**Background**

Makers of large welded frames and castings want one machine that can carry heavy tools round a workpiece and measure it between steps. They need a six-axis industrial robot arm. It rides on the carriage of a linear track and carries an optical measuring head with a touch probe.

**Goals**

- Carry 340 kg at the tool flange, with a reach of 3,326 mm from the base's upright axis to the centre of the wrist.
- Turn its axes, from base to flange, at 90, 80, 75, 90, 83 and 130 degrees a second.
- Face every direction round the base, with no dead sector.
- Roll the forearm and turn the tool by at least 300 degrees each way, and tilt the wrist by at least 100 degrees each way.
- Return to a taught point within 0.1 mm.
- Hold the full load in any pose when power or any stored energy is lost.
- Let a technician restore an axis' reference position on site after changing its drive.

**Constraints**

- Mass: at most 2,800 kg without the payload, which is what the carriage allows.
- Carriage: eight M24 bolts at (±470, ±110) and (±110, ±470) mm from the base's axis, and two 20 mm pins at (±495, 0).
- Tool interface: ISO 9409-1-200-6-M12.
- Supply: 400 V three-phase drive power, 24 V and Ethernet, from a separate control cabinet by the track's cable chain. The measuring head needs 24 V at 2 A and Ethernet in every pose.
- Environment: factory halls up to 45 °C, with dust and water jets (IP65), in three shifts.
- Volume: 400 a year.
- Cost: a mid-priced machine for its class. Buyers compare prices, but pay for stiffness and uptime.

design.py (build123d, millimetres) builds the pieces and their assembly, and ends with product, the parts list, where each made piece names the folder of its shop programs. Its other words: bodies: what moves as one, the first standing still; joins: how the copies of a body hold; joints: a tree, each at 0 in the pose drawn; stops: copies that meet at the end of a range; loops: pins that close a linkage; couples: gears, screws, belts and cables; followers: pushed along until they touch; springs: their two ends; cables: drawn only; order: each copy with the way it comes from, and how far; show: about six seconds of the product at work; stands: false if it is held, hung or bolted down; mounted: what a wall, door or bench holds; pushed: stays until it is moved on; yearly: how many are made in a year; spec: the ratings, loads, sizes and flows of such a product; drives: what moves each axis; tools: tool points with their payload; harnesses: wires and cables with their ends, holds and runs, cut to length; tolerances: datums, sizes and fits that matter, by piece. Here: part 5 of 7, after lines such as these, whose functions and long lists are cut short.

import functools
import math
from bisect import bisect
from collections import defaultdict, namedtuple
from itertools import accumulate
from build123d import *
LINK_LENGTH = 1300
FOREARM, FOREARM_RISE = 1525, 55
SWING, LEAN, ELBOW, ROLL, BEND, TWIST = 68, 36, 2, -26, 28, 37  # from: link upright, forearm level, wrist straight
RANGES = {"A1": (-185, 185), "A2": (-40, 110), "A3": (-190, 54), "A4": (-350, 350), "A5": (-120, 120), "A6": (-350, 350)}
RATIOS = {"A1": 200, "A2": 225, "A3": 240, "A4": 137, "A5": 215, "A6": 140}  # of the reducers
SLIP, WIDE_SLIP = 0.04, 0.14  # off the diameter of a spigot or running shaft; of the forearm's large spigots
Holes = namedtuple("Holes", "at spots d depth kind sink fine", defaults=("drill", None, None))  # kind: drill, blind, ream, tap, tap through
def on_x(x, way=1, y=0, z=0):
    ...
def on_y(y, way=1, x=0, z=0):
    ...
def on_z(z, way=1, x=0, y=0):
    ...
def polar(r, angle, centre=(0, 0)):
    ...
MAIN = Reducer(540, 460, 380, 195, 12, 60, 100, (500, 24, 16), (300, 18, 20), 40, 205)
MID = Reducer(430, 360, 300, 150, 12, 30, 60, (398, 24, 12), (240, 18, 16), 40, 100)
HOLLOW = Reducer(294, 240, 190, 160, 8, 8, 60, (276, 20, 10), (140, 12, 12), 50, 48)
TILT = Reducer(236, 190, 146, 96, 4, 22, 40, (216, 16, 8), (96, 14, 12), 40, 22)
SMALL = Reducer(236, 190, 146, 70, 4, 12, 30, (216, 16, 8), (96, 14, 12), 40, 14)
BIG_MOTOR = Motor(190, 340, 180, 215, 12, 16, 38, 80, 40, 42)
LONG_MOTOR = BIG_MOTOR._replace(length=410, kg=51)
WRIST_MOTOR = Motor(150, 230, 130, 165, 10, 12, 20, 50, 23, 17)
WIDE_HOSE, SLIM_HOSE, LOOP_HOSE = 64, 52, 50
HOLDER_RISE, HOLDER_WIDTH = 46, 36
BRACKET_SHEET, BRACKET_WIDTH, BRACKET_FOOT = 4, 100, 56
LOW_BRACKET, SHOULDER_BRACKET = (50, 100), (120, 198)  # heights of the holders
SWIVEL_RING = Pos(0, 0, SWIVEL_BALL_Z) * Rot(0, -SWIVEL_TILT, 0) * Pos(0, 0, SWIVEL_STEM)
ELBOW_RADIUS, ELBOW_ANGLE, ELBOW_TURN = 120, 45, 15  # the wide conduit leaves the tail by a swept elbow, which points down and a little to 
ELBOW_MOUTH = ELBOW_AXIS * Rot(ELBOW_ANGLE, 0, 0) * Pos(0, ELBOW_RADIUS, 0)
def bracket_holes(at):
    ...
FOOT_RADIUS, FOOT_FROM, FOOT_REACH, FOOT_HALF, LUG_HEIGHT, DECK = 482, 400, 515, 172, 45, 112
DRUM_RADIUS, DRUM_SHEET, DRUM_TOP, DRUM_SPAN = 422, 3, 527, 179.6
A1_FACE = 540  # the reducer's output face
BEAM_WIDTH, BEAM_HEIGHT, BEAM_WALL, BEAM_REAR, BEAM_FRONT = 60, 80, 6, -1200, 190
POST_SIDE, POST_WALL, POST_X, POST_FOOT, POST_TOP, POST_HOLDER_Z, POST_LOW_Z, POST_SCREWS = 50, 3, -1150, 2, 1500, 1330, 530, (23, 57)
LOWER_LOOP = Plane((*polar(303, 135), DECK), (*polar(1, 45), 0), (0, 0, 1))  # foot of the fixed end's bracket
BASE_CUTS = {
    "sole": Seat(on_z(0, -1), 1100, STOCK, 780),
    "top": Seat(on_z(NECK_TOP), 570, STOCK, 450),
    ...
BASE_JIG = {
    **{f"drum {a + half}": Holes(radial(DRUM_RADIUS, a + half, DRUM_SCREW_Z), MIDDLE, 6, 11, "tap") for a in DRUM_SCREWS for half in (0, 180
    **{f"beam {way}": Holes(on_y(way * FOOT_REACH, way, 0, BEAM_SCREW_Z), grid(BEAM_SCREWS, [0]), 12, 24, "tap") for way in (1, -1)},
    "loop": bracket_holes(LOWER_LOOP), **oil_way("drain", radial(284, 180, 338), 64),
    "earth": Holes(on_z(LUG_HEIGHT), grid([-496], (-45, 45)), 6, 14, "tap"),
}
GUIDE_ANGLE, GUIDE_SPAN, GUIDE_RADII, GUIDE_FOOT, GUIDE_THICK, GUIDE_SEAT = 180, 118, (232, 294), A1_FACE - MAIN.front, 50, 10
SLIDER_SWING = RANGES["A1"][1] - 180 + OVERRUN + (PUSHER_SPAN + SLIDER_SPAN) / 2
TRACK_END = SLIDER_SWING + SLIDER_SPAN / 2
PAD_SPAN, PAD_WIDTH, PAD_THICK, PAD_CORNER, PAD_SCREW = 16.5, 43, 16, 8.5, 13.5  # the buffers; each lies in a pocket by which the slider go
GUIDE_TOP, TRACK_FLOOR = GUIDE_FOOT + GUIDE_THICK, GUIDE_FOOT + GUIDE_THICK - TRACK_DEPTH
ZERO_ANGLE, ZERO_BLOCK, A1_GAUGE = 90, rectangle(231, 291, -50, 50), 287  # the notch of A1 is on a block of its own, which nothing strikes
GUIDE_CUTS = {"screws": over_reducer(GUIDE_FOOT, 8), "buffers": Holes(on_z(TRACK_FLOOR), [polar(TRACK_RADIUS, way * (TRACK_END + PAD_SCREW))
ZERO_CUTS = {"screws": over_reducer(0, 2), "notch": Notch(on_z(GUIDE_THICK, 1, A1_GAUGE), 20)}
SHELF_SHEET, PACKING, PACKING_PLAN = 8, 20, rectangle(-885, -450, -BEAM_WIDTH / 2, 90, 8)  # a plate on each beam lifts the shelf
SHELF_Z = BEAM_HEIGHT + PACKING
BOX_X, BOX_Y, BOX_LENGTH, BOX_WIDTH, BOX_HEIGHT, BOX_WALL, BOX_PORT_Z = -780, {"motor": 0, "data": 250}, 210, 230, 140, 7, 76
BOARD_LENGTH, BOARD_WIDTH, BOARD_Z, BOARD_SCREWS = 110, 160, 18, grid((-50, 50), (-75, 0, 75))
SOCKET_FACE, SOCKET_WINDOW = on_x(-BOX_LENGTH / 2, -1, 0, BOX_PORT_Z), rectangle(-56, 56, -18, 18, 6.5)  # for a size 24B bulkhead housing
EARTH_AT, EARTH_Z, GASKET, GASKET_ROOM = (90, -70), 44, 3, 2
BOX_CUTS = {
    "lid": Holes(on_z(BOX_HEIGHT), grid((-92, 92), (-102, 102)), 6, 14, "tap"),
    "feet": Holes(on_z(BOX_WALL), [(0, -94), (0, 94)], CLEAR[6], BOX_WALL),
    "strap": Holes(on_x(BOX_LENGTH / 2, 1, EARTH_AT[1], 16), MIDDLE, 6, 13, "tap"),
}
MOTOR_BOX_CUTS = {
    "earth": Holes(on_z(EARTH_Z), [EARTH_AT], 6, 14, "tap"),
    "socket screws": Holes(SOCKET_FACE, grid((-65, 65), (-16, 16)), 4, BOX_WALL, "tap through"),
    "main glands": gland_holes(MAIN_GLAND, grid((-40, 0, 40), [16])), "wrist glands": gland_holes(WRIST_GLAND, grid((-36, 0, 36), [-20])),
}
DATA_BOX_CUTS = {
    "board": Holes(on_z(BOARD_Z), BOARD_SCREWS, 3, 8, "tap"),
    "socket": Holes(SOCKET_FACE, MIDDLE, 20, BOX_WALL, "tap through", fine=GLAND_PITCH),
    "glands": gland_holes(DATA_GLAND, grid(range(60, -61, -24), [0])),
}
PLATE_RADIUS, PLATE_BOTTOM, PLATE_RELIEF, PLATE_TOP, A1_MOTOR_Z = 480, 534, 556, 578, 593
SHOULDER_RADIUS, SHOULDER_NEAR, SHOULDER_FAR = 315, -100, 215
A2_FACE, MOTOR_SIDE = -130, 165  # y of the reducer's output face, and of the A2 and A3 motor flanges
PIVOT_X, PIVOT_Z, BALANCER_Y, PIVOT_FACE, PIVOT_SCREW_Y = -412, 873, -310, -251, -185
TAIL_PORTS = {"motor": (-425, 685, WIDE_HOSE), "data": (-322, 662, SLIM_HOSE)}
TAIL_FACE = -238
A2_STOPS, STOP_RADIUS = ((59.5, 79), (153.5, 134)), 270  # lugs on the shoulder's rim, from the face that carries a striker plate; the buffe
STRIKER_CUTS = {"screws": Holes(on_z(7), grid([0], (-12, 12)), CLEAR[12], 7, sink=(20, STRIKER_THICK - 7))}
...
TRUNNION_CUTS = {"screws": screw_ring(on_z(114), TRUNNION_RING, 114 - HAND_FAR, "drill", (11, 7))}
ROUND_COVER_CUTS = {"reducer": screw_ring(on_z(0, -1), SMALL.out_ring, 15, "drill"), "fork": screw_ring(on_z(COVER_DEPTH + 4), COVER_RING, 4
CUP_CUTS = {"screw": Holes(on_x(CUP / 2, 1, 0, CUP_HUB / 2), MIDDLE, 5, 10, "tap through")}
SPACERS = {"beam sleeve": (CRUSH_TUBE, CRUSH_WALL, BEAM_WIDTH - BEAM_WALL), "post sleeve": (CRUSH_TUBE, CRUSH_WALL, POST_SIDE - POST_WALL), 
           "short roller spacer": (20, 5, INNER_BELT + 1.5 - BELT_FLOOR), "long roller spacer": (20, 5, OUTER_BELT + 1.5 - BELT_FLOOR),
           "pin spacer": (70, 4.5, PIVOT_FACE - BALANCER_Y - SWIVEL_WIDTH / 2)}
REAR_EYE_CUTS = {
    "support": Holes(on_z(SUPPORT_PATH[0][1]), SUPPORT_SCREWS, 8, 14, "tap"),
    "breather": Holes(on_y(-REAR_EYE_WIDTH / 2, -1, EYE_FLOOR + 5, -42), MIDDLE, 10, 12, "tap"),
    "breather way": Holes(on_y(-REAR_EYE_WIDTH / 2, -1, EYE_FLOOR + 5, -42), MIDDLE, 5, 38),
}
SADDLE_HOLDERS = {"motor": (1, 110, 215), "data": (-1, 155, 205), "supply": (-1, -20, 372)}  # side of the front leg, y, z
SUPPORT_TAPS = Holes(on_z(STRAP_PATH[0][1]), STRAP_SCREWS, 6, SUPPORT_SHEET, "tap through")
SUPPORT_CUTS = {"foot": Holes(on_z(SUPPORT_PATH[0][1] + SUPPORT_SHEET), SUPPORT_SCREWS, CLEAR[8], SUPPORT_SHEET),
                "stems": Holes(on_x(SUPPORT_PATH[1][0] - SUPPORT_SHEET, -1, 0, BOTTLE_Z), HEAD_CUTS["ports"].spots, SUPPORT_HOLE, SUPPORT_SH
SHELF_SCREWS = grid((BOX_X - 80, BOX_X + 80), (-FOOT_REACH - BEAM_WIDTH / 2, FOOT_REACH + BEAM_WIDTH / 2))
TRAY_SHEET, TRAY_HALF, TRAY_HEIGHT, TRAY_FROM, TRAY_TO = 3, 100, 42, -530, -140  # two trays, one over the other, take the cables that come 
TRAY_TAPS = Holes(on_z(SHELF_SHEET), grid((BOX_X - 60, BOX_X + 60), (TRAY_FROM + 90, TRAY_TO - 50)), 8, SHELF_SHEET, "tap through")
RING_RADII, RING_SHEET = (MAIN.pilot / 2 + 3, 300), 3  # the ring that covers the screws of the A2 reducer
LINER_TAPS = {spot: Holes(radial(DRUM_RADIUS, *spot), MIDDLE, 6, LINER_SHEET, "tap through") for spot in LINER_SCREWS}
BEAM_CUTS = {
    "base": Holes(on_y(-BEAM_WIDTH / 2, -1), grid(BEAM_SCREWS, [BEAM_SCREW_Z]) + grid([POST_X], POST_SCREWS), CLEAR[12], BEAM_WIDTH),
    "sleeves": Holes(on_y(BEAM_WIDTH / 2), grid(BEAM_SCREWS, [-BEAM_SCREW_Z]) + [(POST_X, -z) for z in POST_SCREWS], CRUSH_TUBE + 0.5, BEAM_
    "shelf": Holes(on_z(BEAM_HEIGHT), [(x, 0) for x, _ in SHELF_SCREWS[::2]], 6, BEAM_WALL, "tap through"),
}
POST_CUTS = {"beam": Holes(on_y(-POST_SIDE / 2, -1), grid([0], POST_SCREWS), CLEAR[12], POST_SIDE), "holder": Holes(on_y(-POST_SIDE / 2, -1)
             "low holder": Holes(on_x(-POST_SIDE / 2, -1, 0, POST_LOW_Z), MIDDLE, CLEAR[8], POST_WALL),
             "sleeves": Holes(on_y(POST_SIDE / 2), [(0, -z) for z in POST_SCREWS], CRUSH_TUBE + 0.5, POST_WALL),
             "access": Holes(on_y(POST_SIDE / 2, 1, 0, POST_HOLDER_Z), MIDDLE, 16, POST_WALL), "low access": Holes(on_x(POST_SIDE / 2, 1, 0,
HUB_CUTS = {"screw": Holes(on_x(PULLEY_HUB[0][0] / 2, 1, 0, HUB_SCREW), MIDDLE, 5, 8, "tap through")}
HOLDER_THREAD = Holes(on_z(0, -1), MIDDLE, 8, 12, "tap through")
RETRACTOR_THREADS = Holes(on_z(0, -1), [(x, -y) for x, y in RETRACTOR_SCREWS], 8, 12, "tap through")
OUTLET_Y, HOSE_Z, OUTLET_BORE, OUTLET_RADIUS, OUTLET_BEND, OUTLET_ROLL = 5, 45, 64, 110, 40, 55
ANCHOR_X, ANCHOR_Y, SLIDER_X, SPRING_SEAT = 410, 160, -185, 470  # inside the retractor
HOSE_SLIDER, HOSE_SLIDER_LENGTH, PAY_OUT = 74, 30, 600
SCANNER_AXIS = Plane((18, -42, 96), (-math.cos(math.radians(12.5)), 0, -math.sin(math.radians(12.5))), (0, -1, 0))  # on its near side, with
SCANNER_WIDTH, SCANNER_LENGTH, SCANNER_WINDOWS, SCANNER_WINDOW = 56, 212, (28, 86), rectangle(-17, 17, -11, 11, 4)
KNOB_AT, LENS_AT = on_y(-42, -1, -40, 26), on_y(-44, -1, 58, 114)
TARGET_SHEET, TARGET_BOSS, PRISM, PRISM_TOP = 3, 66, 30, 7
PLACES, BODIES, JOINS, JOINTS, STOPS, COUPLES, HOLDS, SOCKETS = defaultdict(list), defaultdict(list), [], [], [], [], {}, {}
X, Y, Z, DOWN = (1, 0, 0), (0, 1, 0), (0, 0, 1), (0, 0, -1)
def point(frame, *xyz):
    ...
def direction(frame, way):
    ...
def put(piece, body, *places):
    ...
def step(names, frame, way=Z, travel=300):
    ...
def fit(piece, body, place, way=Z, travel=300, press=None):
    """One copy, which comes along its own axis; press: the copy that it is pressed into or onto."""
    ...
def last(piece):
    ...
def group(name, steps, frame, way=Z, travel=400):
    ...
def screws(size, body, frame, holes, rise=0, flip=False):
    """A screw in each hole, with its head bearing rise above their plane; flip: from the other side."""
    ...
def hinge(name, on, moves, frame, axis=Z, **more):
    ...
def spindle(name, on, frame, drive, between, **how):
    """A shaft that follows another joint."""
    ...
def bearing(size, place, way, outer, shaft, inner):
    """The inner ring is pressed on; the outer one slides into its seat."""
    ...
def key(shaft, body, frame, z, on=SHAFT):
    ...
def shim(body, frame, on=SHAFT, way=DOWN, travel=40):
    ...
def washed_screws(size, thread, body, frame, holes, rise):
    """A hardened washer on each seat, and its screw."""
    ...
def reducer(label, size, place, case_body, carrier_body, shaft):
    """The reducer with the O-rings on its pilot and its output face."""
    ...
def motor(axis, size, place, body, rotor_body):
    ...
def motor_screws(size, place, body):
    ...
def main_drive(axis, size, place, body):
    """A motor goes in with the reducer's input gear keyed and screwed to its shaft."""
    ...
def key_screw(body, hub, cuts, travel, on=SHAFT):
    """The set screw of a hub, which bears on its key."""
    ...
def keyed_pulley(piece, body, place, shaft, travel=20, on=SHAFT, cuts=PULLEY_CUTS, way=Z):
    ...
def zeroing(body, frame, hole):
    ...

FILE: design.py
def hold(name, hose, body, foot, sheet, length=12):
    """A conduit holder on a sheet, screwed from behind."""
    first = fit({WIDE_HOSE: "Wide holder", SLIM_HOSE: "Slim holder", LOOP_HOSE: "Loop holder"}[hose], body, foot, Z, 10)
    HOLDS[name] = {"by": first["put"][0], "at": point(foot, 0, 0, HOLDER_RISE), "along": direction(foot, X)}
    return [first, screws(f"Button screw M8x{length}", body, foot, HOLDER_THREAD, sheet)]


def bracket(piece, body, foot, holders, length=14, past=0):
    """A bracket with its holders: (name, hose, height, tilt, side). past: by how far its screws go round holders that stand over them in a recess."""
    steps = [{"put": put(piece, body, foot)}]
    for name, hose, height, tilt, side in holders:
        steps += hold(name, hose, body, foot * on_y(BRACKET_SHEET * (side > 0), side, 0, height).location * Rot(0, 0, tilt), BRACKET_SHEET)
    fixing = screws(f"Button screw M8x{length}", body, foot, bracket_holes(Plane.XY), BRACKET_SHEET)
    if past:
        fixing = {"put": fixing["put"], "path": [[far * v for v in direction(foot, way)] for way, far in ((Z, fixing["travel"]), (Y, past), (Z, 400))]}
    return [*group(f"{holders[0][0]} bracket", steps, foot, Z, 60), fixing]


def studs(piece, body, frame, *tables):
    return [fit(piece, body, frame * holes.at.location * Pos(*spot), Z, 30) for holes in tables for spot in holes.spots]


def flush_plugs(body, frame, table):
    return [fit("Blanking plug", body, frame * holes.at.offset(-1).location, Z, 12) for holes in table.values() if isinstance(holes, Holes) and holes.d == 18]


def trailing_stop():
    """Guide and zero block stand on the flange of the A1 reducer, under its screws. The slider goes in by a buffer's pocket, and its foot keeps it in the T-slot."""
    guide, block = BASE * Rot(0, 0, GUIDE_ANGLE), BASE * Rot(0, 0, ZERO_ANGLE) * Pos(0, 0, GUIDE_FOOT)
    ring_screws, floor = BASE_CUTS["reducer"], guide * Pos(0, 0, TRACK_FLOOR)
    taken = [Vector(spot).rotate(Axis.Z, angle) for angle, cuts in ((GUIDE_ANGLE, GUIDE_CUTS), (ZERO_ANGLE, ZERO_CUTS)) for spot in cuts["screws"].spots]
    free = [spot for spot in ring_screws.spots if all((Vector(spot) - other).length > 1 for other in taken)]
    hinge("trailing stop", "base", "stop slider", WORLD, range=[-SLIDER_SWING, SLIDER_SWING])
    STOPS.extend({"joint": "trailing stop", "at": way * SLIDER_SWING, "between": ["Stop slider-1", f"Stop buffer-{k}"]} for k, way in enumerate((-1, 1), 1))
    return [screws("Screw M16x70", "base", BASE, ring_screws._replace(spots=free), MAIN.back - MAIN.front), fit("Stop guide", "base", guide), screws("Screw M16x80", "base", guide, GUIDE_CUTS["screws"]),
            fit("Zero block", "base", block), screws("Screw M16x80", "base", block, ZERO_CUTS["screws"]),
            {**fit("Stop slider", "stop slider", floor, Z, 60), "turn": {"at": [0, 0, 0], "axis": list(Z), "angle": TRACK_END + PAD_SPAN / 2}},
            fit("Stop buffer", "base", floor * Pos(0, 0, PAD_THICK) * Rot(180, 0, TRACK_END), DOWN, 40), fit("Stop buffer", "base", floor * Rot(0, 0, TRACK_END), Z, 40),
            *studs("Short shoulder screw", "base", guide, GUIDE_CUTS["buffers"])]


def sideways(placed, *moves):
    """A step for each copy that comes by several straight moves."""
    return [{"put": [name], "path": [list(move) for move in path]} for name, *path in zip(placed["put"], *moves)]


def strikers():
    steps = []
    for face in (COLUMN_JIG[f"striker {angle}"].at.location for angle, _ in A2_STOPS):
        steps += [fit("Striker plate", "column", face, Z, 30),
                  *sideways(screws("Screw M12x30", "column", face, STRIKER_CUTS["screws"]), [[45 * v for v in direction(face, Z)]] * 2, [(0, -150, 0)] * 2)]
    return steps


def base_and_column():
    a1, a2 = BASE * Pos(0, 0, A1_FACE), on_a2(A2_FACE, -1).location
    motor_1, motor_2 = Pos(0, 0, A1_MOTOR_Z) * Rot(0, 0, 180), on_a2(MOTOR_SIDE, 1).location * Rot(0, 0, 180)
    elbow_at, data_at = (on_y(TAIL_FACE, -1, x, z).location * Rot(0, 0, -ELBOW_TURN) for x, z, _ in TAIL_PORTS.values())
    HOLDS["elbow motor"] = {"by": "Conduit elbow-1", "at": point(elbow_at * ELBOW_MOUTH, 0, 0, 8), "along": direction(elbow_at * ELBOW_MOUTH, Z)}
    return [
        {"put": put("Base frame", "base", BASE)}, *flush_plugs("base", BASE, BASE_JIG),
        *bracket("Low bracket", "base", BASE * LOWER_LOOP.location, [("drum fixed", LOOP_HOSE, LOW_BRACKET[0], 0, 1)]),
        *group("A1 reducer", turned_reducer("Main reducer", MAIN, a1, SWING, "base", "column"), WORLD), *trailing_stop(),
        *group("column", [{"put": put("Rotating column", "column", WORLD)},
                          *[fit("Shaft seal", "column", COLUMN_CUTS[name].at.offset(8).location * Rot(180, 0, 0), DOWN, 30, "Rotating column-1") for name in ("A1 seal", "A2 seal")],
                          *bracket("Low bracket", "column", UPPER_LOOP.location, [("drum moving", LOOP_HOSE, LOW_BRACKET[1], 0, 1)])], WORLD),
        screws("Screw M20x70", "column", WORLD, COLUMN_CUTS["A1 ring"]),
        *main_drive("A1", BIG_MOTOR, motor_1, "column"),
        *group("A2 reducer", turned_reducer("Main reducer", MAIN, a2, 90 - LEAN, "column", "link arm"), a2),
        screws("Screw M16x70", "column", WORLD, COLUMN_CUTS["A2 ring"], MAIN.back - MAIN.front),
        fit("Shoulder ring", "column", on_a2(SHOULDER_NEAR, -1).location), screws("Button screw M6x12", "column", WORLD, COLUMN_JIG["ring"], RING_SHEET), *strikers(),
        *main_drive("A2", LONG_MOTOR, motor_2, "column"),
        *studs("Oil plug", "column", WORLD, COLUMN_JIG["A1 oil"], COLUMN_CUTS["A2 oil"]), *[zeroing("column", WORLD, COLUMN_JIG[f"{axis} gauge"]) for axis in ("A1", "A2")],
        *bracket("Low bracket", "column", COLUMN_CLAMP.location, [("column motor", WIDE_HOSE, LOW_BRACKET[1], 22, 1), ("column data", SLIM_HOSE, LOW_BRACKET[0], -5, -1)]),
        port("tail motor", "Conduit elbow", "column", elbow_at, "Rotating column-1"), port("tail data", "Slim grommet", "column", data_at, "Rotating column-1"),
    ]


def turned_reducer(label, size, place, angle, case_body, carrier_body, shaft=()):
    """A reducer whose carrier stands turned by angle against its case."""
    steps = reducer(label, size, place, case_body, carrier_body, shaft)
    turn = place * Rot(0, 0, angle) * place.inverse()
    for name in steps[0]["put"]:
        piece, _, number = name.rpartition("-")
        if name in BODIES[carrier_body]:
            PLACES[piece][int(number) - 1] = turn * PLACES[piece][int(number) - 1]
    return steps


def port(name, piece, body, place, wall):
    """A grommet that holds the harness where it passes a wall."""
    first = fit(piece, body, place, Z, 30, wall)
    HOLDS[name] = {"by": first["put"][0], "at": point(place, 0, 0, -8), "along": direction(place, Z)}
    return first


def link_arm():
    body = "link arm"
    steps = [fit("Link arm", body, LINK), screws("Screw M20x70", body, LINK, LINK_CUTS["A2 ring"])]
    shelf = LINK * Pos(0, 0, BUFFER_Z) * Rot(0, 0, BUFFER_MIDDLE)
    steps += [fit("Shoulder buffer", body, shelf * Rot(0, 0, way * (BUFFER_GAP + BUFFER_SPAN / 2))) for way in (1, -1)]
    return [
        *steps, *studs("Short shoulder screw", body, LINK, LINK_CUTS["buffers"]), zeroing(body, LINK, LINK_CUTS["gauge"]),
        fit("Shoulder cover", body, LINK * Pos(0, 0, SHOULDER_FLOOR)), screws("Button screw M6x12", body, LINK, LINK_CUTS["shoulder cover"], COVER_SHEET),
        fit("Oval plate", body, LINK * LINK_CUTS["oval plate"].at.offset(COVER_SHEET).location), screws("Button screw M6x16", body, LINK, LINK_CUTS["oval plate"], COVER_SHEET + 5),
        *bracket("Shoulder bracket", body, LINK * SHOULDER_CLAMP.offset(COVER_SHEET).location,
                 [("shoulder data", SLIM_HOSE, SHOULDER_BRACKET[0], 10, 1), ("shoulder motor", WIDE_HOSE, SHOULDER_BRACKET[1], 26, 1)], 16, 75),
    ]


def elbow():
    a3, motor_3 = ARM * on_a3(-A3_FACE, -1).location, ARM * on_a3(MOTOR_SIDE, 1).location * Rot(0, 0, 180)
    housing = [
        {"put": put("Arm housing", "arm", ARM)}, fit("Shaft seal", "arm", ARM * ARM_CUTS["A3 seal"].at.location, Z, 30, "Arm housing-1"),
        *group("A3 reducer", turned_reducer("Elbow reducer", MID, a3, 90 + ELBOW, "arm", "link arm"), a3),
        screws("Screw M12x50", "arm", ARM, ARM_CUTS["A3 ring"], MID.back - MID.front),
        *main_drive("A3", BIG_MOTOR, motor_3, "arm"),
        *studs("Elbow buffer", "arm", ARM, *(ARM_CUTS[f"buffer {face}"] for face, _ in A3_STOPS)), *flush_plugs("arm", ARM, ARM_CUTS), *studs("Lifting plug", "arm", ARM, ARM_CUTS["lifting"]),
    ]
    for k, (axis, body, place, ratio) in enumerate((("A1", "column", PLACES["A1 input gear"][0], -1), ("A2", "column", PLACES["A2 input gear"][0], 1), ("A3", "arm", motor_3, -1))):
        spindle(f"{axis} rotor", body, place, axis, [f"{axis} input gear-1", f"Main reducer carrier-{k + 1}" if k < 2 else "Elbow reducer carrier-1"], ratio=ratio * RATIOS[axis], unit=True)
    return [
        *group("arm housing", housing, WORLD, Y), screws("Screw M16x60", "link arm", LINK, LINK_CUTS["A3 ring"]),
        fit("Elbow cover", "link arm", LINK * Pos(LINK_LENGTH, 0, ELBOW_FLOOR)), screws("Button screw M6x12", "link arm", LINK, LINK_CUTS["elbow cover"], COVER_SHEET),
    ]


def sealed_shaft(case, shaft, bearings, seal, o_ring, body, frame, seat, on):
    """A shaft on two bearings in a sleeve. It runs in the seal between them, and the outer bearing is pressed on last."""
    (inner, outer), (ring_bore, ring_z), flip = bearings, o_ring, Rot(180, 0, 0)
    sleeve_name, shaft_name = put(case, on, seat), put(shaft, body, frame)
    return [{"put": sleeve_name}, fit(seal, on, frame * Pos(0, 0, SEAL_AT) * flip, Z, 60, sleeve_name[0]), fit(f"O-ring {ring_bore}", on, frame * Pos(0, 0, ring_z + GLAND_WIDTH / 2), DOWN),
            *group(f"{body} shaft", [{"put": shaft_name}, bearing(inner, frame * Pos(0, 0, MITRE_BACK), DOWN, on, shaft_name[0], body)], frame, DOWN),
            fit(f"Circlip {BEARINGS[inner][1]}", on, frame * Pos(0, 0, MITRE_BACK), DOWN), bearing(outer, frame * Pos(0, 0, OUTER_BEARING - BEARINGS[outer][2]), Z, on, shaft_name[0], body)]


def cartridge(shaft, body, frame, seat, on):
    """A cross shaft with its mitre gear, set into a casting."""
    steps = sealed_shaft("Bearing cartridge", shaft.capitalize(), ("6305", "6305"), "Cross seal", (75, CARTRIDGE_RING_Z), body, frame, seat, on)
    name = last(shaft.capitalize())
    steps += [shim(body, frame), *[key(name, body, frame, z) for z in KEYS[shaft]], fit("Mitre gear", body, frame, DOWN, 60, name)]
    return [*group(body, steps, frame), screws("Button screw M5x16", on, seat, CARTRIDGE_CUTS["screws"])]


def along(x, axis, toward):
    return Plane((x, 0, 0), toward, axis).location


HALF_TOOTH = Rot(0, 0, 180 / MITRE_TEETH)
TUBE_AXIS = FORK * along(CROSS_5, (-1, 0, 0), Y)
INNER_AXIS = ARM * Plane((FOREARM + CROSS_6, 0, 0), Z, X).location * Rot(0, 0, CLOCKING[0]) * Rot(180, 0, 0)
CROSS_AXES = {x: FORK * along(x, Y, (-1, 0, 0)) for x in (CROSS_5, CROSS_6)}
PIVOT_AXIS, NOSE_AXIS = HAND * along(0, Y, X), HAND * along(0, X, Y)
INPUT_AXES = {k: ARM * Plane((INPUT_START, 0, k * INPUT_PITCH), Z, X).location * Rot(0, 0, CLOCKING[k]) for k in (1, -1)}

def tilting_housing():
    a5, a6 = HAND * on_y(A5_FACE, -1).location, HAND * on_x(A6_FACE).location
    flange = a6 * Rot(0, 0, TWIST)
    block = flange * BLOCK_SEAT.location
    return [
        {"put": put("Tilting housing", "hand", HAND)}, *cartridge("long cross shaft", "A6 input", NOSE_AXIS * HALF_TOOTH, NOSE_AXIS, "hand"),
        *group("A6 reducer", turned_reducer("Wrist reducer", SMALL, a6, TWIST, "hand", "flange", put("Wrist reducer eccentric", "A6 input", a6 * HALF_TOOTH)), a6),
        screws("Screw M8x40", "hand", HAND, HAND_CUTS["A6 ring"], SMALL.back - SMALL.front),
        *group("tool flange", [{"put": put("Tool flange", "flange", flange)}, fit("Tool pin", "flange", TOOL * on_x(-12, 1, 100).location, press="Tool flange-1")], flange),
        screws("Screw M12x30", "flange", flange, TOOL_FLANGE_CUTS["reducer"]),
        fit("End cap", "flange", flange * TOOL_FLANGE_CUTS["reducer"].at.location, Z, 40, "Tool flange-1"),
        fit("Notch block", "flange", block, Z, 30), screws("Screw M6x20", "flange", block, BLOCK_CUTS["screws"]), zeroing("hand", HAND, HAND_JIG["gauge"]),
        *group("A5 reducer", turned_reducer("Tilt reducer", TILT, a5, BEND, "hand", "fork", put("Tilt reducer eccentric", "A5 input", a5)), a5),
        screws("Screw M8x40", "hand", HAND, HAND_CUTS["A5 ring"], TILT.back - TILT.front), *flush_plugs("hand", HAND, HAND_JIG),
    ]


def belt_on(centres, body, place, slack=0):
    """An endless belt is looped over its flanged pulley while it is slack."""
    return {"put": put(f"Belt {PULLEY_TEETH * BELT_PITCH + 2 * centres + slack}", body, place), "in_place": "wound"}


def belt_stage(axis, x, y, shaft, size, bolt):
    """The flanged pulley, the belt, and the roller that is turned about its screw until each strand pulls 300 N."""
    u, v = ROLLER_SCREWS[x]
    foot = FORK * on_y(BELT_FLOOR, 1, u, -v).location
    hub = foot * Rot(0, 0, ROLLER_SET) * Pos(ROLLER_THROW, 0, y + 1.5 - BELT_FLOOR)
    return [*keyed_pulley("Pulley", f"{axis} cross", CROSS_AXES[x] * HALF_TOOTH * Pos(0, 0, y), shaft),
            belt_on(-x, "fork", FORK * on_y(y, 1, x).location, BELT_SLACK),
            fit(f"{size} roller spacer", "fork", foot), step(put("Tension hub", "fork", hub) + put("Tension roller", f"{axis} roller", hub), hub),
            screws(bolt, "fork", hub, Holes(on_z(ROLLER_HUB), [(-ROLLER_THROW, 0)], 8, 0))]


def sealed_needles(body, place, tube):
    return [fit("Needle bearing", body, place, press=tube), fit("Needle seal", body, place * Pos(0, 0, NEEDLE_LENGTH), press=tube)]


def fork():
    cover = FORK * on_y(A5_FACE, -1).location
    steps = [{"put": put("Wrist fork", "fork", FORK)}]
    steps += group("tilting housing", tilting_housing(), FORK, X)
    steps += [fit("Round cover", "fork", cover), screws("Screw M12x30", "fork", cover, ROUND_COVER_CUTS["reducer"], -15, True),
              screws("Screw M8x25", "fork", cover, ROUND_COVER_CUTS["fork"]),
              *group("cap", [fit("Cover cap", "fork", cover * Pos(0, 0, COVER_DEPTH + 12), press="Round cover-1"), fit("O-ring 111", "fork", cover * Pos(0, 0, COVER_DEPTH + 6), DOWN)], cover)]
    steps += group("trunnion", [
        *sealed_shaft("Trunnion", "Hollow pivot shaft", ("6007", "6207"), "Pivot seal", (71, TRUNNION_RING_Z), "A6 pivot", PIVOT_AXIS, PIVOT_AXIS, "hand"),
        shim("A6 pivot", PIVOT_AXIS, TUBE), *[key("Hollow pivot shaft-1", "A6 pivot", PIVOT_AXIS, z, TUBE) for z in KEYS["hollow pivot shaft"]],
        fit("Hollow mitre gear", "A6 pivot", PIVOT_AXIS, DOWN, 60, "Hollow pivot shaft-1"),
        bearing("61920", PIVOT_AXIS * Pos(0, 0, CHEEK_BEARING), DOWN, "fork", "Trunnion-1", "hand")], PIVOT_AXIS)
    steps += [screws("Screw M6x40", "hand", PIVOT_AXIS, TRUNNION_CUTS["screws"])]
    steps += group("pivot shaft", [fit("Pivot shaft", "A5 input", PIVOT_AXIS, press="Tilt reducer eccentric-1"), key("Pivot shaft-1", "A5 input", PIVOT_AXIS, KEYS["pivot shaft"][0])], PIVOT_AXIS)
    steps += [*sealed_needles("A6 pivot", PIVOT_AXIS * Pos(0, 0, PIVOT_NEEDLE), "Hollow pivot shaft-1"), key("Pivot shaft-1", "A5 input", PIVOT_AXIS, KEYS["pivot shaft"][1])]
    tube = [{"put": put("Tube shaft", "A5 tube", TUBE_AXIS)}, fit("Needle bearing", "A5 tube", TUBE_AXIS * Pos(0, 0, NEEDLE_SEATS[0]), DOWN, 60, "Tube shaft-1"),
            *sealed_needles("A5 tube", TUBE_AXIS * Pos(0, 0, NEEDLE_SEATS[1]), "Tube shaft-1"), bearing("6307", TUBE_AXIS * Pos(0, 0, MITRE_BACK), DOWN, "fork", "Tube shaft-1", "A5 tube"),
            shim("A5 tube", TUBE_AXIS, TUBE), key("Tube shaft-1", "A5 tube", TUBE_AXIS, HOLLOW_KEY, TUBE), fit("Hollow mitre gear", "A5 tube", TUBE_AXIS, DOWN, 60, "Tube shaft-1")]
    thrust = INNER_AXIS * Pos(0, 0, THRUST_SEAT)
    steps += group("concentric shafts", [
        {"put": put("Inner shaft", "A6 inner", INNER_AXIS)}, key("Inner shaft-1", "A6 inner", INNER_AXIS, MITRE_KEY), fit("Mitre gear", "A6 inner", INNER_AXIS, DOWN, 120, "Inner shaft-1"),
        bearing("6804", INNER_AXIS * Pos(0, 0, INNER_SHAFT[0]), DOWN, "fork", "Inner shaft-1", "A6 inner"),
        shim("A6 inner", INNER_AXIS, SHAFT, Z, 500), fit("Thrust sleeve", "A6 inner", INNER_AXIS, Z, 500),
        step(put("Thrust bearing shaft washer", "A6 inner", thrust) + put("Thrust bearing housing washer", "A5 tube", thrust), thrust, Z, 500),
        *group("tube shaft", tube, TUBE_AXIS, Z, 450)], INNER_AXIS)
    steps += cartridge("long cross shaft", "A5 cross", CROSS_AXES[CROSS_5] * HALF_TOOTH, CROSS_AXES[CROSS_5], "fork")
    steps += cartridge("short cross shaft", "A6 cross", CROSS_AXES[CROSS_6] * HALF_TOOTH, CROSS_AXES[CROSS_6], "fork")
    steps += [*keyed_pulley("Hollow pulley", "A6 pivot", PIVOT_AXIS * Pos(0, 0, INNER_BELT), "Hollow pivot shaft-1", on=TUBE),
              *belt_stage("A6", CROSS_6, INNER_BELT, "Short cross shaft-1", "Short", "Screw M8x45"),
              *keyed_pulley("Plain pulley", "A5 input", PIVOT_AXIS * Pos(0, 0, OUTER_BELT), "Pivot shaft-1"), *belt_stage("A5", CROSS_5, OUTER_BELT, "Long cross shaft-2", "Long", "Screw M8x80")]
    cover = FORK * on_y(BELT_RIM).location
    return [*steps, fit("Belt cover", "fork", cover), screws("Screw M6x40", "fork", cover, BELT_COVER_CUTS["screws"]),
            *studs("Wrist buffer", "fork", FORK, FORK_JIG["buffer 1"], FORK_JIG["buffer -1"]), zeroing("fork", FORK, FORK_JIG["gauge"]), *flush_plugs("fork", FORK, FORK_JIG)]


def input_shaft(shaft, body, way):
    """An outer input in its eccentric bush. The rear bearing lies between two circlips, and the seal in front of it."""
    axis, bush, (rear, front) = INPUT_AXES[way], ARM * Pos(0, BUSH_THROW, way * INPUT_PITCH), PLATE_COLLAR
    at, clip = lambda z: axis * Pos(0, 0, z), CIRCLIPS[BUSH_BORE][1]
    case, name, seat = put("Eccentric bush", "arm", bush), put(shaft, body, axis), at(rear - BEARINGS["6304"][2])
    steps = [{"put": case}, fit(f"Circlip {BUSH_BORE}", "arm", at(rear + clip), DOWN), fit("Input seal", "arm", at(rear + clip + 3), Z, 80, case[0]),
             *group(f"{body} shaft", [{"put": name}, bearing("6304", seat, DOWN, "arm", name[0], body)], axis, DOWN), fit(f"Circlip {BUSH_BORE}", "arm", seat, DOWN),
             bearing("6304", at(front), Z, "arm", name[0], body), *[key(name[0], body, axis, z) for z in KEYS[shaft.lower()]],
             fit("O-ring 67", "arm", bush * on_x(BUSH_RING_X + GLAND_WIDTH / 2).location)]
    return [*group(body, steps, axis, DOWN), fit("Set screw M12x35", "arm", bush * on_z(way * ((BUSH - SLIP) / 2 - PIN_GROOVE + 35), way, BUSH_SCREW_X).location, Z, 60)]


def wrist():
    """Gears and reducers run in oil, in two rooms: from the bearing plate to the fork's root, and in the hand. Flanges that have no O-ring take flange sealant."""
    a4 = ARM * on_x(FOREARM + WRIST_ROOT).location
    steps = fork()
    steps += group("A4 gear", [
        {"put": put("Wrist housing", "arm", ARM)}, zeroing("arm", ARM, HOUSING_JIG["gauge"]), *flush_plugs("arm", ARM, HOUSING_JIG),
        *group("A4 reducer", [*turned_reducer("Hollow reducer", HOLLOW, a4, ROLL, "arm", "fork", put("Hollow reducer eccentric", "A4 input", a4)),
                              fit("Spur wheel", "A4 input", ARM * Plane((SPUR_X, 0, 0), Z, X).location * Rot(0, 0, 180 / WHEEL_TEETH), DOWN, press="Hollow reducer eccentric-1")], a4),
        screws("Screw M10x60", "arm", ARM, HOUSING_CUTS["reducer"], HOLLOW.back - HOLLOW.front - 11)], a4, DOWN)
    steps += [screws("Screw M12x180", "fork", FORK, FORK_CUTS["A4 ring"], HOLLOW.length)]
    plate = [{"put": put("Bearing plate", "arm", ARM)}, fit("Tube seal", "arm", ARM * on_x(BUSH_STEP - SEAL_WIDTH).location, Z, 30, "Bearing plate-1"),
             *input_shaft("Pinion shaft", "A4 pinion", 1), fit("Spur pinion", "A4 pinion", INPUT_AXES[1] * Pos(0, 0, SPUR_X - INPUT_START), press="Pinion shaft-1"),
             *input_shaft("Pulley shaft", "A5 pulley", -1)]
    return [
        *steps, *group("bearing plate", plate, a4, DOWN), screws("Screw M10x50", "arm", ARM, PLATE_CUTS["housing"]),
        bearing("61907", ARM * on_x(TUBE_BEARING).location, DOWN, "arm", "Tube shaft-1", "A5 tube"), fit("Circlip 55", "arm", ARM * on_x(EXTENSION_END).location, DOWN),
        key("Tube shaft-1", "A5 tube", TUBE_AXIS, KEYS["tube shaft"][1], TUBE),
        *keyed_pulley("Pulley", "A5 pulley", INPUT_AXES[-1] * Pos(0, 0, INPUT_BELT + PULLEY_WIDTH - INPUT_START) * Rot(180, 0, 0), "Pulley shaft-1", 32),
        belt_on(INPUT_PITCH, "arm", ARM * Plane((INPUT_BELT, 0, 0), DOWN, X).location),
        *keyed_pulley("Hub pulley", "A5 tube", TUBE_AXIS * Pos(0, 0, TUBE_END) * Rot(180, 0, 0), "Tube shaft-1", 20, TUBE, HUB_CUTS, DOWN),
        key("Inner shaft-1", "A6 inner", INNER_AXIS, KEYS["inner shaft"][1]),
        fit("Forearm extension", "arm", ARM, (-1, 0, 0)), *washed_screws("Screw M12x50", 12, "arm", ARM, PLATE_CUTS["extension"], PLATE_WALL),
    ]


def flange_screws():
    """The forearm's screws are laid in from the side, behind its swell."""
    spots = ARM_CUTS["flange"].spots
    outwards = [[80 * v for v in direction(ARM, (0, *spot))] for spot in spots]
    washers, bolts = washed_screws("Screw M10x40", 10, "arm", ARM, ARM_CUTS["flange"], 20)
    return [*sideways(washers, [[2 * v for v in direction(ARM, X)]] * len(spots), outwards), *sideways(bolts, [[42 * v for v in direction(ARM, X)]] * len(spots), outwards)]


def wrist_drive(axis, k, stage):
    """A sealed tripod shaft is fixed to its motor and slid in with it; a hand through the hand hole leads its front cup onto the key, and sets the screw."""
    start, end = Vector(REAR_CUP + JOINT_SEAT, 0, k * MOTOR_PITCH), Vector((FRONT_CUP if k else MIDDLE_CUP) - JOINT_SEAT, 0, k * INPUT_PITCH)
    phase, flip = Rot(0, 0, CLOCKING[k]), Rot(180, 0, 0)
    line = ARM * Plane(start, (end - start).cross(Vector(Y)), end - start).location * phase
    rear, front = (ARM * Plane(at, Z, X).location * phase * turn * Pos(0, 0, -JOINT_SEAT) for at, turn in ((start, WORLD), (end, flip)))
    body, rotor, seat = f"{axis} shaft", f"{axis} rotor", ARM * on_x(ARM_REAR, -1, 0, k * MOTOR_PITCH).location
    drive = [motor(axis, WRIST_MOTOR, seat, "arm", rotor)]
    PLACES["Wrist motor rotor"][-1] = rear * Pos(0, 0, ARM_REAR - REAR_CUP) * flip
    unit = put("Shaft cup", rotor, rear) + put("Shaft cup", stage, front) + put("Drive shaft", body, line) + put("Shaft boot", body, line, line * Pos(0, 0, JOINT_SPAN) * flip)
    drive += [step(unit, rear, Z, 40), key_screw(rotor, rear, CUP_CUTS, 12)]
    way_in = {"put": [f"@{axis} drive"], "path": [[-300 * v for v in direction(ARM, X)], [-880 * v for v in direction(line, Z)]]}
    return [{"group": f"{axis} drive", "steps": drive}, way_in, motor_screws(WRIST_MOTOR, seat, "arm"), key_screw(stage, front, CUP_CUTS, 170)]


def hand_hole():
    return [fit("Hand hole cover", "arm", ARM * on_y(HATCH_FACE).location, Z, 30), screws("Button screw M6x12", "arm", ARM, EXTENSION_CUTS["hatch"], COVER_SHEET)]


def wrist_trains():
    """From each wrist joint back to its motor."""
    # Each train follows its own axis only. A4 also adds its turn to the trains of A5 and A6, and A5 to that of A6, which the controller takes out
    spindle("A4 input", "arm", PLACES["Hollow reducer eccentric"][0], "A4", ["Hollow reducer eccentric-1", "Hollow reducer carrier-1"], ratio=-RATIOS["A4"], unit=True)
    spindle("A4 pinion", "arm", INPUT_AXES[1], "A4 input", ["Spur pinion-1", "Spur wheel-1"], ratio=-WHEEL_TEETH / PINION_TEETH)
    spindle("A5 input", "hand", PIVOT_AXIS, "A5", ["Tilt reducer eccentric-1", "Tilt reducer carrier-1"], ratio=RATIOS["A5"], unit=True)
    spindle("A5 cross", "fork", CROSS_AXES[CROSS_5], "A5 input", ["Pulley-2", "Plain pulley-1"], belt="Belt 860-1")
    spindle("A5 tube", "fork", TUBE_AXIS, "A5 cross", ["Hollow mitre gear-2", "Mitre gear-3"], ratio=-1)
    spindle("A5 pulley", "arm", INPUT_AXES[-1] * Rot(180, 0, 0), "A5 tube", ["Pulley-3", "Hub pulley-1"], belt="Belt 380-1")
    spindle("A6 input", "hand", NOSE_AXIS, "A6", ["Wrist reducer eccentric-1", "Wrist reducer carrier-1"], ratio=-RATIOS["A6"], unit=True)
    spindle("A6 pivot", "hand", PIVOT_AXIS, "A6 input", ["Hollow mitre gear-1", "Mitre gear-1"], ratio=-1)
    spindle("A6 cross", "fork", CROSS_AXES[CROSS_6], "A6 pivot", ["Pulley-1", "Hollow pulley-1"], belt="Belt 660-1")
    spindle("A6 inner", "fork", INNER_AXIS, "A6 cross", ["Mitre gear-2", "Mitre gear-4"], ratio=-1)
    for k, (axis, band) in enumerate((("A6", "Belt 660-1"), ("A5", "Belt 860-1")), 1):
        spindle(f"{axis} roller", "fork", PLACES["Tension roller"][k - 1], f"{axis} cross", [f"Tension roller-{k}", f"Pulley-{k}"], belt=band)
    JOINS.append(["Wrist reducer eccentric-1", "Long cross shaft-1", "press"])
    # The A6 motor is bolted to the arm; its rotor and long shaft lie on A4, and their angles count from the fork
    for k, (axis, on, stage, ratio) in enumerate((("A4", "arm", "A4 pinion", 1), ("A5", "arm", "A5 pulley", -1), ("A6", "fork", "A6 inner", -1))):
        spindle(f"{axis} shaft", on, PLACES["Drive shaft"][k], stage, [f"Drive shaft-{k + 1}", f"Shaft cup-{2 * k + 2}"], ratio=ratio)
        spindle(f"{axis} rotor", on, PLACES["Shaft cup"][2 * k], f"{axis} shaft", [f"Shaft cup-{2 * k + 1}", f"Drive shaft-{k + 1}"], ratio=1)


def guide_band(piece, body, place):
    """Cut from strip, and laid round in its groove."""
    return {"put": put(piece, body, place), "in_place": "wound"}


def sealed_port(seal, pieces, place):
    """A bonded seal, and the fitting that is screwed down on it."""
    return [fit(seal, "cylinder", place, Z, 10), step([put(piece, "cylinder", place * Pos(0, 0, BONDED_SEAL))[0] for piece in pieces], place, Z, 25)]


def counterbalance():
    piston = ROD_EYE * on_x(-EYE_NECK - ROD_LENGTH - PISTON_LENGTH).location
    rod = piston * Pos(0, 0, PISTON_LENGTH)
    ram = [{"put": put("Piston rod", "rod", rod)}, guide_band("Back-up ring", "rod", rod * Pos(0, 0, -SEAL_FROM - SEAL_GROOVE)),
           fit("O-ring 32", "rod", rod * Pos(0, 0, -SEAL_FROM - GLAND_WIDTH / 2), DOWN), fit("Piston", "rod", piston, DOWN),
           fit("Piston seal", "rod", piston * Pos(0, 0, PISTON_SEAL), DOWN), *[guide_band("Piston band", "rod", piston * Pos(0, 0, z)) for z in PISTON_BANDS]]
    floor = lambda name, share=1: CYLINDER * HEAD_CUTS[name].at.offset(-share * HEAD_CUTS[name].width).location
    head = [{"put": put("Manifold head", "cylinder", CYLINDER)}, guide_band("Rod band", "cylinder", floor("band")), fit("Rod seal", "cylinder", floor("seal")),
            fit("Rod wiper", "cylinder", floor("wiper", 0) * Rot(180, 0, 0)), guide_band("Head back-up ring", "cylinder", floor("O-ring")), fit("O-ring 75", "cylinder", floor("O-ring", GLAND_WIDTH / 2 / SEAL_GROOVE))]
    mouths = lambda holes: [CYLINDER * holes.at.location * Pos(*spot) for spot in holes.spots]
    swivel = CYLINDER * on_y(0).location
    JOINS.append(["Swivel outer ring-1", "Rear eye-1", "press"])
    unit = [
        {"put": put("Rear eye", "cylinder", CYLINDER)}, step(put("Swivel outer ring", "cylinder", swivel) + put("Swivel inner ring", "column", swivel), swivel, DOWN),
        fit(f"Circlip {SWIVEL}", "cylinder", swivel * Pos(0, 0, -SWIVEL_RIM / 2), DOWN), *[fit("Pin spacer", "column", swivel * turn * Pos(0, 0, SWIVEL_WIDTH / 2)) for turn in (WORLD, Rot(180, 0, 0))],
        *group("barrel", [{"put": put("Barrel", "cylinder", CYLINDER)}, fit("Ring nut", "cylinder", CYLINDER * on_x(BARREL_FROM).location, DOWN, 60)], CYLINDER, X),
        *group("ram", ram, CYLINDER, X), *group("head", head, CYLINDER, X), screws("Screw M8x60", "cylinder", CYLINDER, HEAD_CUTS["screws"]),
        fit("Bellows", "cylinder", CYLINDER * on_x(HEAD_TO).location), fit("Rod eye", "rod", ROD_EYE, X), fit("Rod bush", "rod", ROD_EYE * on_y(-EYE_WIDTH / 2).location, press="Rod eye-1"),
        *[move for place in mouths(HEAD_CUTS["ports"]) for move in sealed_port("Bonded seal M30", ("Accumulator shell", "Accumulator bladder"), place)],
        *sealed_port("Bonded seal G", ["Pressure gauge"], *mouths(HEAD_CUTS["gauge"])),
        *[move for piece, name in (("Burst plug", "riser plug"), ("Pressure plug", "link plug"), ("Fill valve", "fill plug")) for move in studs(piece, "cylinder", CYLINDER, HEAD_CUTS[name])],
        *studs("Breather", "cylinder", CYLINDER, REAR_EYE_CUTS["breather"]),
        fit("Accumulator support", "cylinder", CYLINDER, (-1, 0, 0), 120), screws("Button screw M8x16", "cylinder", CYLINDER, REAR_EYE_CUTS["support"], SUPPORT_SHEET),
        *[fit("Stem grommet", "cylinder", place, Z, 30, "Accumulator support-1") for place in mouths(SUPPORT_CUTS["stems"])],
        fit("Accumulator guard", "cylinder", CYLINDER, (1, 0, 0.3), 12), screws("Button screw M8x12", "cylinder", CYLINDER, HEAD_CUTS["strap"], 3),
        screws("Button screw M6x12", "cylinder", CYLINDER, SUPPORT_TAPS, 3),
    ]
    return [*group("counterbalance", unit, CYLINDER, (-0.3, 0, 1)),
            fit("Rear pin", "column", on_y(REAR_PIN_Y, -1, PIVOT_X, PIVOT_Z).location),
            fit("Set screw M12x40", "column", on_z(PIVOT_Z + REAR_PIN / 2 - PIN_GROOVE + 40, 1, PIVOT_X, PIVOT_SCREW_Y).location, Z, 60),
            fit("Lug pin", "link arm", LINK * LINK_CUTS["lug face"].at.location),
            fit("Set screw M12x40", "link arm", LINK * on_y(LUG_Y + LUG_PIN / 2 - PIN_GROOVE + 40, 1, LUG_X, LUG_SCREW_Z).location, Z, 60)]


BOXES = {name: BASE * Pos(BOX_X, y, SHELF_Z + SHELF_SHEET) for name, y in BOX_Y.items()}
LUG = 1  # a ring terminal under a screw's head


def sealed_screws(box, holes, rise=0):
    washers = put("Sealing washer", "base", *[box * holes.at.offset(rise).location * Pos(*spot) for spot in holes.spots])
    return [step(washers, box, Z, 20), screws("Button screw M6x16", "base", box, holes, rise + 1.6)]


def glands(piece, name, first, holes):
    """One gland for each axis, counted from first."""
    places = [BOXES[name] * holes.at.location * Pos(*spot) for spot in holes.spots]
    names = put(piece, "base", *places)
    HOLDS.update({f"{name} gland {k}": {"by": by, "at": point(place, 0, 0, 10), "along": direction(place, Z)} for k, (by, place) in enumerate(zip(names, places), first)})
    return step(names, places[0], Z, 15)

def frame_and_boxes():
    steps, shelf, post = [], BASE * Pos(0, 0, SHELF_Z), BASE * Pos(POST_X, -FOOT_REACH - BEAM_WIDTH - POST_SIDE / 2)
    for way in (1, -1):
        beam = BASE * Pos(0, way * (FOOT_REACH + BEAM_WIDTH / 2))
        sleeves = [fit("Beam sleeve", "base", beam * on_y(BEAM_WALL - BEAM_WIDTH / 2).location * Pos(*spot), Z, 60) for spot in BEAM_CUTS["sleeves"].spots if way < 0 or spot[0] != POST_X]
        tube = put("Side beam", "base", beam)
        caps = [fit("Beam cap", "base", beam * on_x(x, out, 0, BEAM_HEIGHT / 2).location, Z, 30, tube[0]) for x, out in ((BEAM_FRONT, 1), (BEAM_REAR, -1))]
        steps += [*group(f"beam {way}", [{"put": tube}, *sleeves, *caps], BASE, (0, way, 0)), screws("Screw M12x80", "base", BASE, BASE_JIG[f"beam {way}"], BEAM_WIDTH),
                  step(put("Packing plate", "base", beam * Pos(0, 0, SHELF_Z if way > 0 else BEAM_HEIGHT) * Rot(180 * (way > 0), 0, 0)), BASE, Z, 50)]
    sleeves = [fit("Post sleeve", "base", post * on_y(POST_WALL - POST_SIDE / 2).location * Pos(*spot), Z, 60) for spot in POST_CUTS["sleeves"].spots]
    steps += [*group("post", [{"put": put("Cable post", "base", post)}, *sleeves], BASE, (0, -1, 0)), screws("Screw M12x130", "base", post, POST_CUTS["beam"]),
              step(put("Lock nut M12", "base", *[BASE * on_y(-FOOT_REACH, 1, POST_X, z).location for z in POST_SCREWS]), BASE, Y, 30),
              *hold("post", SLIM_HOSE, "base", post * on_y(-POST_SIDE / 2, -1, 0, POST_HOLDER_Z).location * Rot(0, 0, 52), POST_WALL),
              *hold("post low", SLIM_HOSE, "base", post * POST_CUTS["low holder"].at.location * Rot(0, 0, -25), POST_WALL),
              fit("Box shelf", "base", shelf), screws("Screw M6x35", "base", shelf, Holes(on_z(SHELF_SHEET), SHELF_SCREWS, 6, 0))]
    tray, tier = shelf * Pos(0, 0, SHELF_SHEET), TRAY_SHEET + SPACERS["beam sleeve"][2]
    steps += [fit("Cable tray", "base", tray, Z, 60), step(put("Beam sleeve", "base", *[tray * Pos(*spot, TRAY_SHEET) for spot in TRAY_TAPS.spots]), tray, Z, 60),
              fit("Cable tray", "base", tray * Pos(0, 0, tier), Z, 60), screws("Screw M8x70", "base", shelf, TRAY_TAPS, tier + TRAY_SHEET)]
    power, data = BOXES.values()
    return [
        *steps, fit("Junction box", "base", power, Z, 100), *sealed_screws(power, BOX_CUTS["feet"]),
        fit("Bulkhead socket", "base", power * SOCKET_FACE.location), screws("Screw M4x10", "base", power, MOTOR_BOX_CUTS["socket screws"], 4),
        glands("Main gland", "motor", 1, MOTOR_BOX_CUTS["main glands"]), glands("Wrist gland", "motor", 4, MOTOR_BOX_CUTS["wrist glands"]), screws("Screw M6x12", "base", power, MOTOR_BOX_CUTS["earth"], LUG),
        fit("Data box", "base", data, Z, 100), *sealed_screws(data, BOX_CUTS["feet"]), fit("Data socket", "base", data * SOCKET_FACE.location, Z, 20), glands("Data gland", "data", 1, DATA_BOX_CUTS["glands"]),
        fit("Resolver board", "base", data * Pos(0, 0, BOARD_Z), Z, 150), screws("Screw M3x8", "base", data, DATA_BOX_CUTS["board"], 1.6),
        *[screws("Screw M6x12", "base", box, BOX_CUTS["strap"], LUG) for box in (power, data)], screws("Screw M6x12", "base", BASE, BASE_JIG["earth"], LUG),
    ]


def dress_pack():
    rail, guard, retractor = LINK * Pos(0, 0, RAIL_Z), ARM * on_y(GUARD_Y + GUARD_SHEET, -1).location, ARM * RETRACTOR_SEAT.location
    low, high = (rail * on_z(0, -1, x, RAIL_Y).location * Rot(0, 0, turn) for x, turn in zip(RAIL_HOLDERS, (-10, 8)))
    HOLDS["rail low"] = {"by": "Swivel holder-1", "at": point(low * SWIVEL_RING, 0, 0, 0), "along": direction(low * SWIVEL_RING, X)}
    steps = [fit("Conduit rail", "link arm", rail), screws("Screw M8x20", "link arm", LINK, LINK_CUTS["rail"], RAIL_SHEET),
             fit("Swivel holder", "link arm", low, Z, 10), screws("Button screw M8x20", "link arm", low, HOLDER_THREAD, RAIL_SHEET), *hold("rail high", SLIM_HOSE, "link arm", high, RAIL_SHEET, 20)]
    plate = [{"put": put("Elbow guard", "arm", guard)}]
    for name, (x, z) in GUARD_HOLDERS.items():
        plate += hold(f"guard {name}", TAIL_PORTS[name][2], "arm", ARM * on_y(GUARD_Y + GUARD_SHEET, 1, x, z).location, GUARD_SHEET, 14)
    saddle = [{"put": put("Retractor saddle", "arm", ARM)}]
    for name, (side, y, z) in SADDLE_HOLDERS.items():
        saddle += hold(f"saddle {name}", WIDE_HOSE if name == "motor" else SLIM_HOSE, "arm", ARM * on_x(SADDLE_LEG + SADDLE_SHEET * (side > 0), side, y, z).location, SADDLE_SHEET, 14)
    guide = retractor * on_x(0, 1, OUTLET_Y, HOSE_Z).location
    unit = put("Retractor housing", "arm", retractor) + put("Retractor slider", "hose slider", guide) + put("Retractor coil", "arm", guide)
    HOLDS["slider"] = {"by": "Retractor slider-1", "at": point(guide, 0, 0, SLIDER_X - HOSE_SLIDER_LENGTH / 2), "along": direction(guide, Z)}
    JOINTS.append({"name": "hose pay-out", "type": "slide", "on": "arm", "moves": "hose slider", "at": HOLDS["slider"]["at"], "axis": direction(guide, Z), "range": [0, PAY_OUT]})
    STOPS.extend({"joint": "hose pay-out", "at": at, "between": ["Retractor slider-1", "Retractor housing-1"]} for at in (0, PAY_OUT))
    saddle += [step(unit, ARM), screws("Button screw M8x16", "arm", retractor, RETRACTOR_THREADS, SADDLE_SHEET)]
    return [*steps, *group("guard", plate, ARM, Y), screws("Button screw M8x16", "arm", ARM, ARM_CUTS["guard"], GUARD_SHEET), *group("saddle", saddle, ARM),
            *[screws("Screw M10x20", "arm", ARM, ARM_CUTS[name], SADDLE_SHEET) for name in ("saddle rear", "saddle front")]]


def tool():
    head, panel = TOOL * SENSOR_FACE.location, TOOL * PANEL_AT.location
    unit = [name for piece in ("Sensor body", "Scanner head", "Camera", "Touch probe") for name in put(piece, "flange", head)]
    unit += put("Scanner window", "flange", *[head * SCANNER_AXIS.location * Pos(x, 0, -4) for x in SCANNER_WINDOWS]) + put("Clamp knob", "flange", head * KNOB_AT.location)
    unit += put("Scanner boot", "flange", head * SCANNER_AXIS.location * on_x(SCANNER_LENGTH, 1, 0, -SCANNER_WIDTH / 2).location)
    carrier = [{"put": put("Tool bracket", "flange", TOOL)}, step(put("Target plate", "flange", panel) + put("Target prism", "flange", panel), panel, Z, 60),
               screws("Button screw M5x16", "flange", TOOL, TOOL_JIG["target"], TARGET_SHEET)]
    return [*group("tool bracket with target", carrier, TOOL, X), screws("Screw M12x35", "flange", TOOL, TOOL_CUTS["screws"], -TOOL_FOOT, True),
            step(unit, head), screws("Button screw M8x16", "flange", TOOL, TOOL_JIG["sensor"], 6),
            fit("Tool plug", "flange", TOOL * PORT_AT.location, Z, 20, "Tool bracket-1"),
            *bracket("Hose bracket", "flange", TOOL * TOOL_CLAMP.location, [("tool", SLIM_HOSE, TOOL_BRACKET[0], -32, -1)])]


def drum():
    lined = [{"put": put("Drum front", "base", BASE)}, fit("Drum liner", "base", BASE, (-1, 0, 0)), *[screws("Button screw M6x16", "base", BASE, holes, DRUM_SHEET) for holes in LINER_TAPS.values()]]
    steps = [*group("lined drum", lined, BASE, X, 600), fit("Drum rear", "base", BASE * Rot(0, 0, 180), X, 600)]
    return steps + [screws("Button screw M6x12", "base", BASE, holes, DRUM_SHEET) for name, holes in BASE_JIG.items() if name.startswith("drum")]


def lids():
    """Lids and drum are earthed through their screws, whose seats are masked from the paint."""
    return [move for box in BOXES.values() for move in (
        fit("Lid gasket", "base", box * Pos(0, 0, BOX_HEIGHT - GASKET_ROOM), Z, 50), fit("Box lid", "base", box * Pos(0, 0, BOX_HEIGHT), Z, 50), *sealed_screws(box, BOX_CUTS["lid"], 3))]


LINKS = ["base", "column", "link arm", "arm", "fork", "hand", "flange"]
# The controller keeps every range, and the link arm clear of the post. A1, A2, A3 and A5 have buffers just beyond it.
AXES = [(WORLD, Z, SWING), (SHOULDER, Y, LEAN), (ARM * Pos(0, 0, -FOREARM_RISE), Y, ELBOW), (FORK, X, ROLL), (HAND, Y, BEND), (TOOL, X, TWIST)]
for (name, limits), on, moves, (frame, axis, drawn) in zip(RANGES.items(), LINKS, LINKS[1:], AXES):
    hinge(name, on, moves, frame, axis, range=[limit - drawn for limit in limits])
for joint in JOINTS:
    if joint["name"] in ("A4", "A6"):  # as they wind the tool's hose on, it draws the retractor's slider out
        joint["after"] = {"hose pay-out": PAY_OUT}
hinge("balancer pivot", "column", "cylinder", CYLINDER, Y)
JOINTS.append({"name": "balancer stroke", "type": "slide", "on": "cylinder", "moves": "rod", "at": point(CYLINDER, HEAD_TO, 0, 0), "axis": direction(CYLINDER, X)})
ORDER = [*base_and_column(), *link_arm(), *elbow(), *group("forearm", wrist(), ARM, X), *flange_screws(),
         *wrist_drive("A4", 1, "A4 pinion"), *wrist_drive("A5", -1, "A5 pulley"), *wrist_drive("A6", 0, "A6 inner"), *hand_hole(), *counterbalance(), *dress_pack(), *tool(), *drum(),
         *frame_and_boxes(), *lids()]
wrist_trains()


# ================================================================ wiring
POWER_CORES = [("U", "black"), ("V", "brown"), ("W", "grey"), ("PE", "green-yellow"), ("BRAKE+", "red"), ("BRAKE-", "blue")]
RESOLVER_CORES = [("EXC{1}+", "white"), ("EXC{1}-", "brown"), ("SIN{0}", "green"), ("SINRET{0}", "yellow"), ("COS{0}", "grey"), ("COSRET{0}", "pink"), ("KTY{0}", "blue"), ("GND", "red")]  # four twisted pairs
MOTOR_AMPS = (24, 31, 24, 10, 10, 10)
WIDE_CONDUIT, SLIM_CONDUIT = "conduit 48", "conduit 39"
MEASURING = TOOL * SENSOR_FACE.location
TOOL_HOSE = 3060  # with the slider drawn right out, it follows A4 and A6 to both their ends at once


def end(on, by, frame, at, out, **more):
    return {"on": on, "by": by, "at": point(frame, *at), "out": direction(frame, out), **more}


def breakout(frame, at, way):
    return {"at": point(frame, *at), "along": direction(frame, way)}


def through(frame, *points):
    return [point(frame, *at) for at in points]


def in_drum(*places):
    """Points of the A1 loop, by angle and height."""
    return [[*(round(v, 1) for v in polar(330, angle)), z] for angle, z in places]


def run(cover, *via, **more):
    return {"via": list(via), "cover": cover, **more}
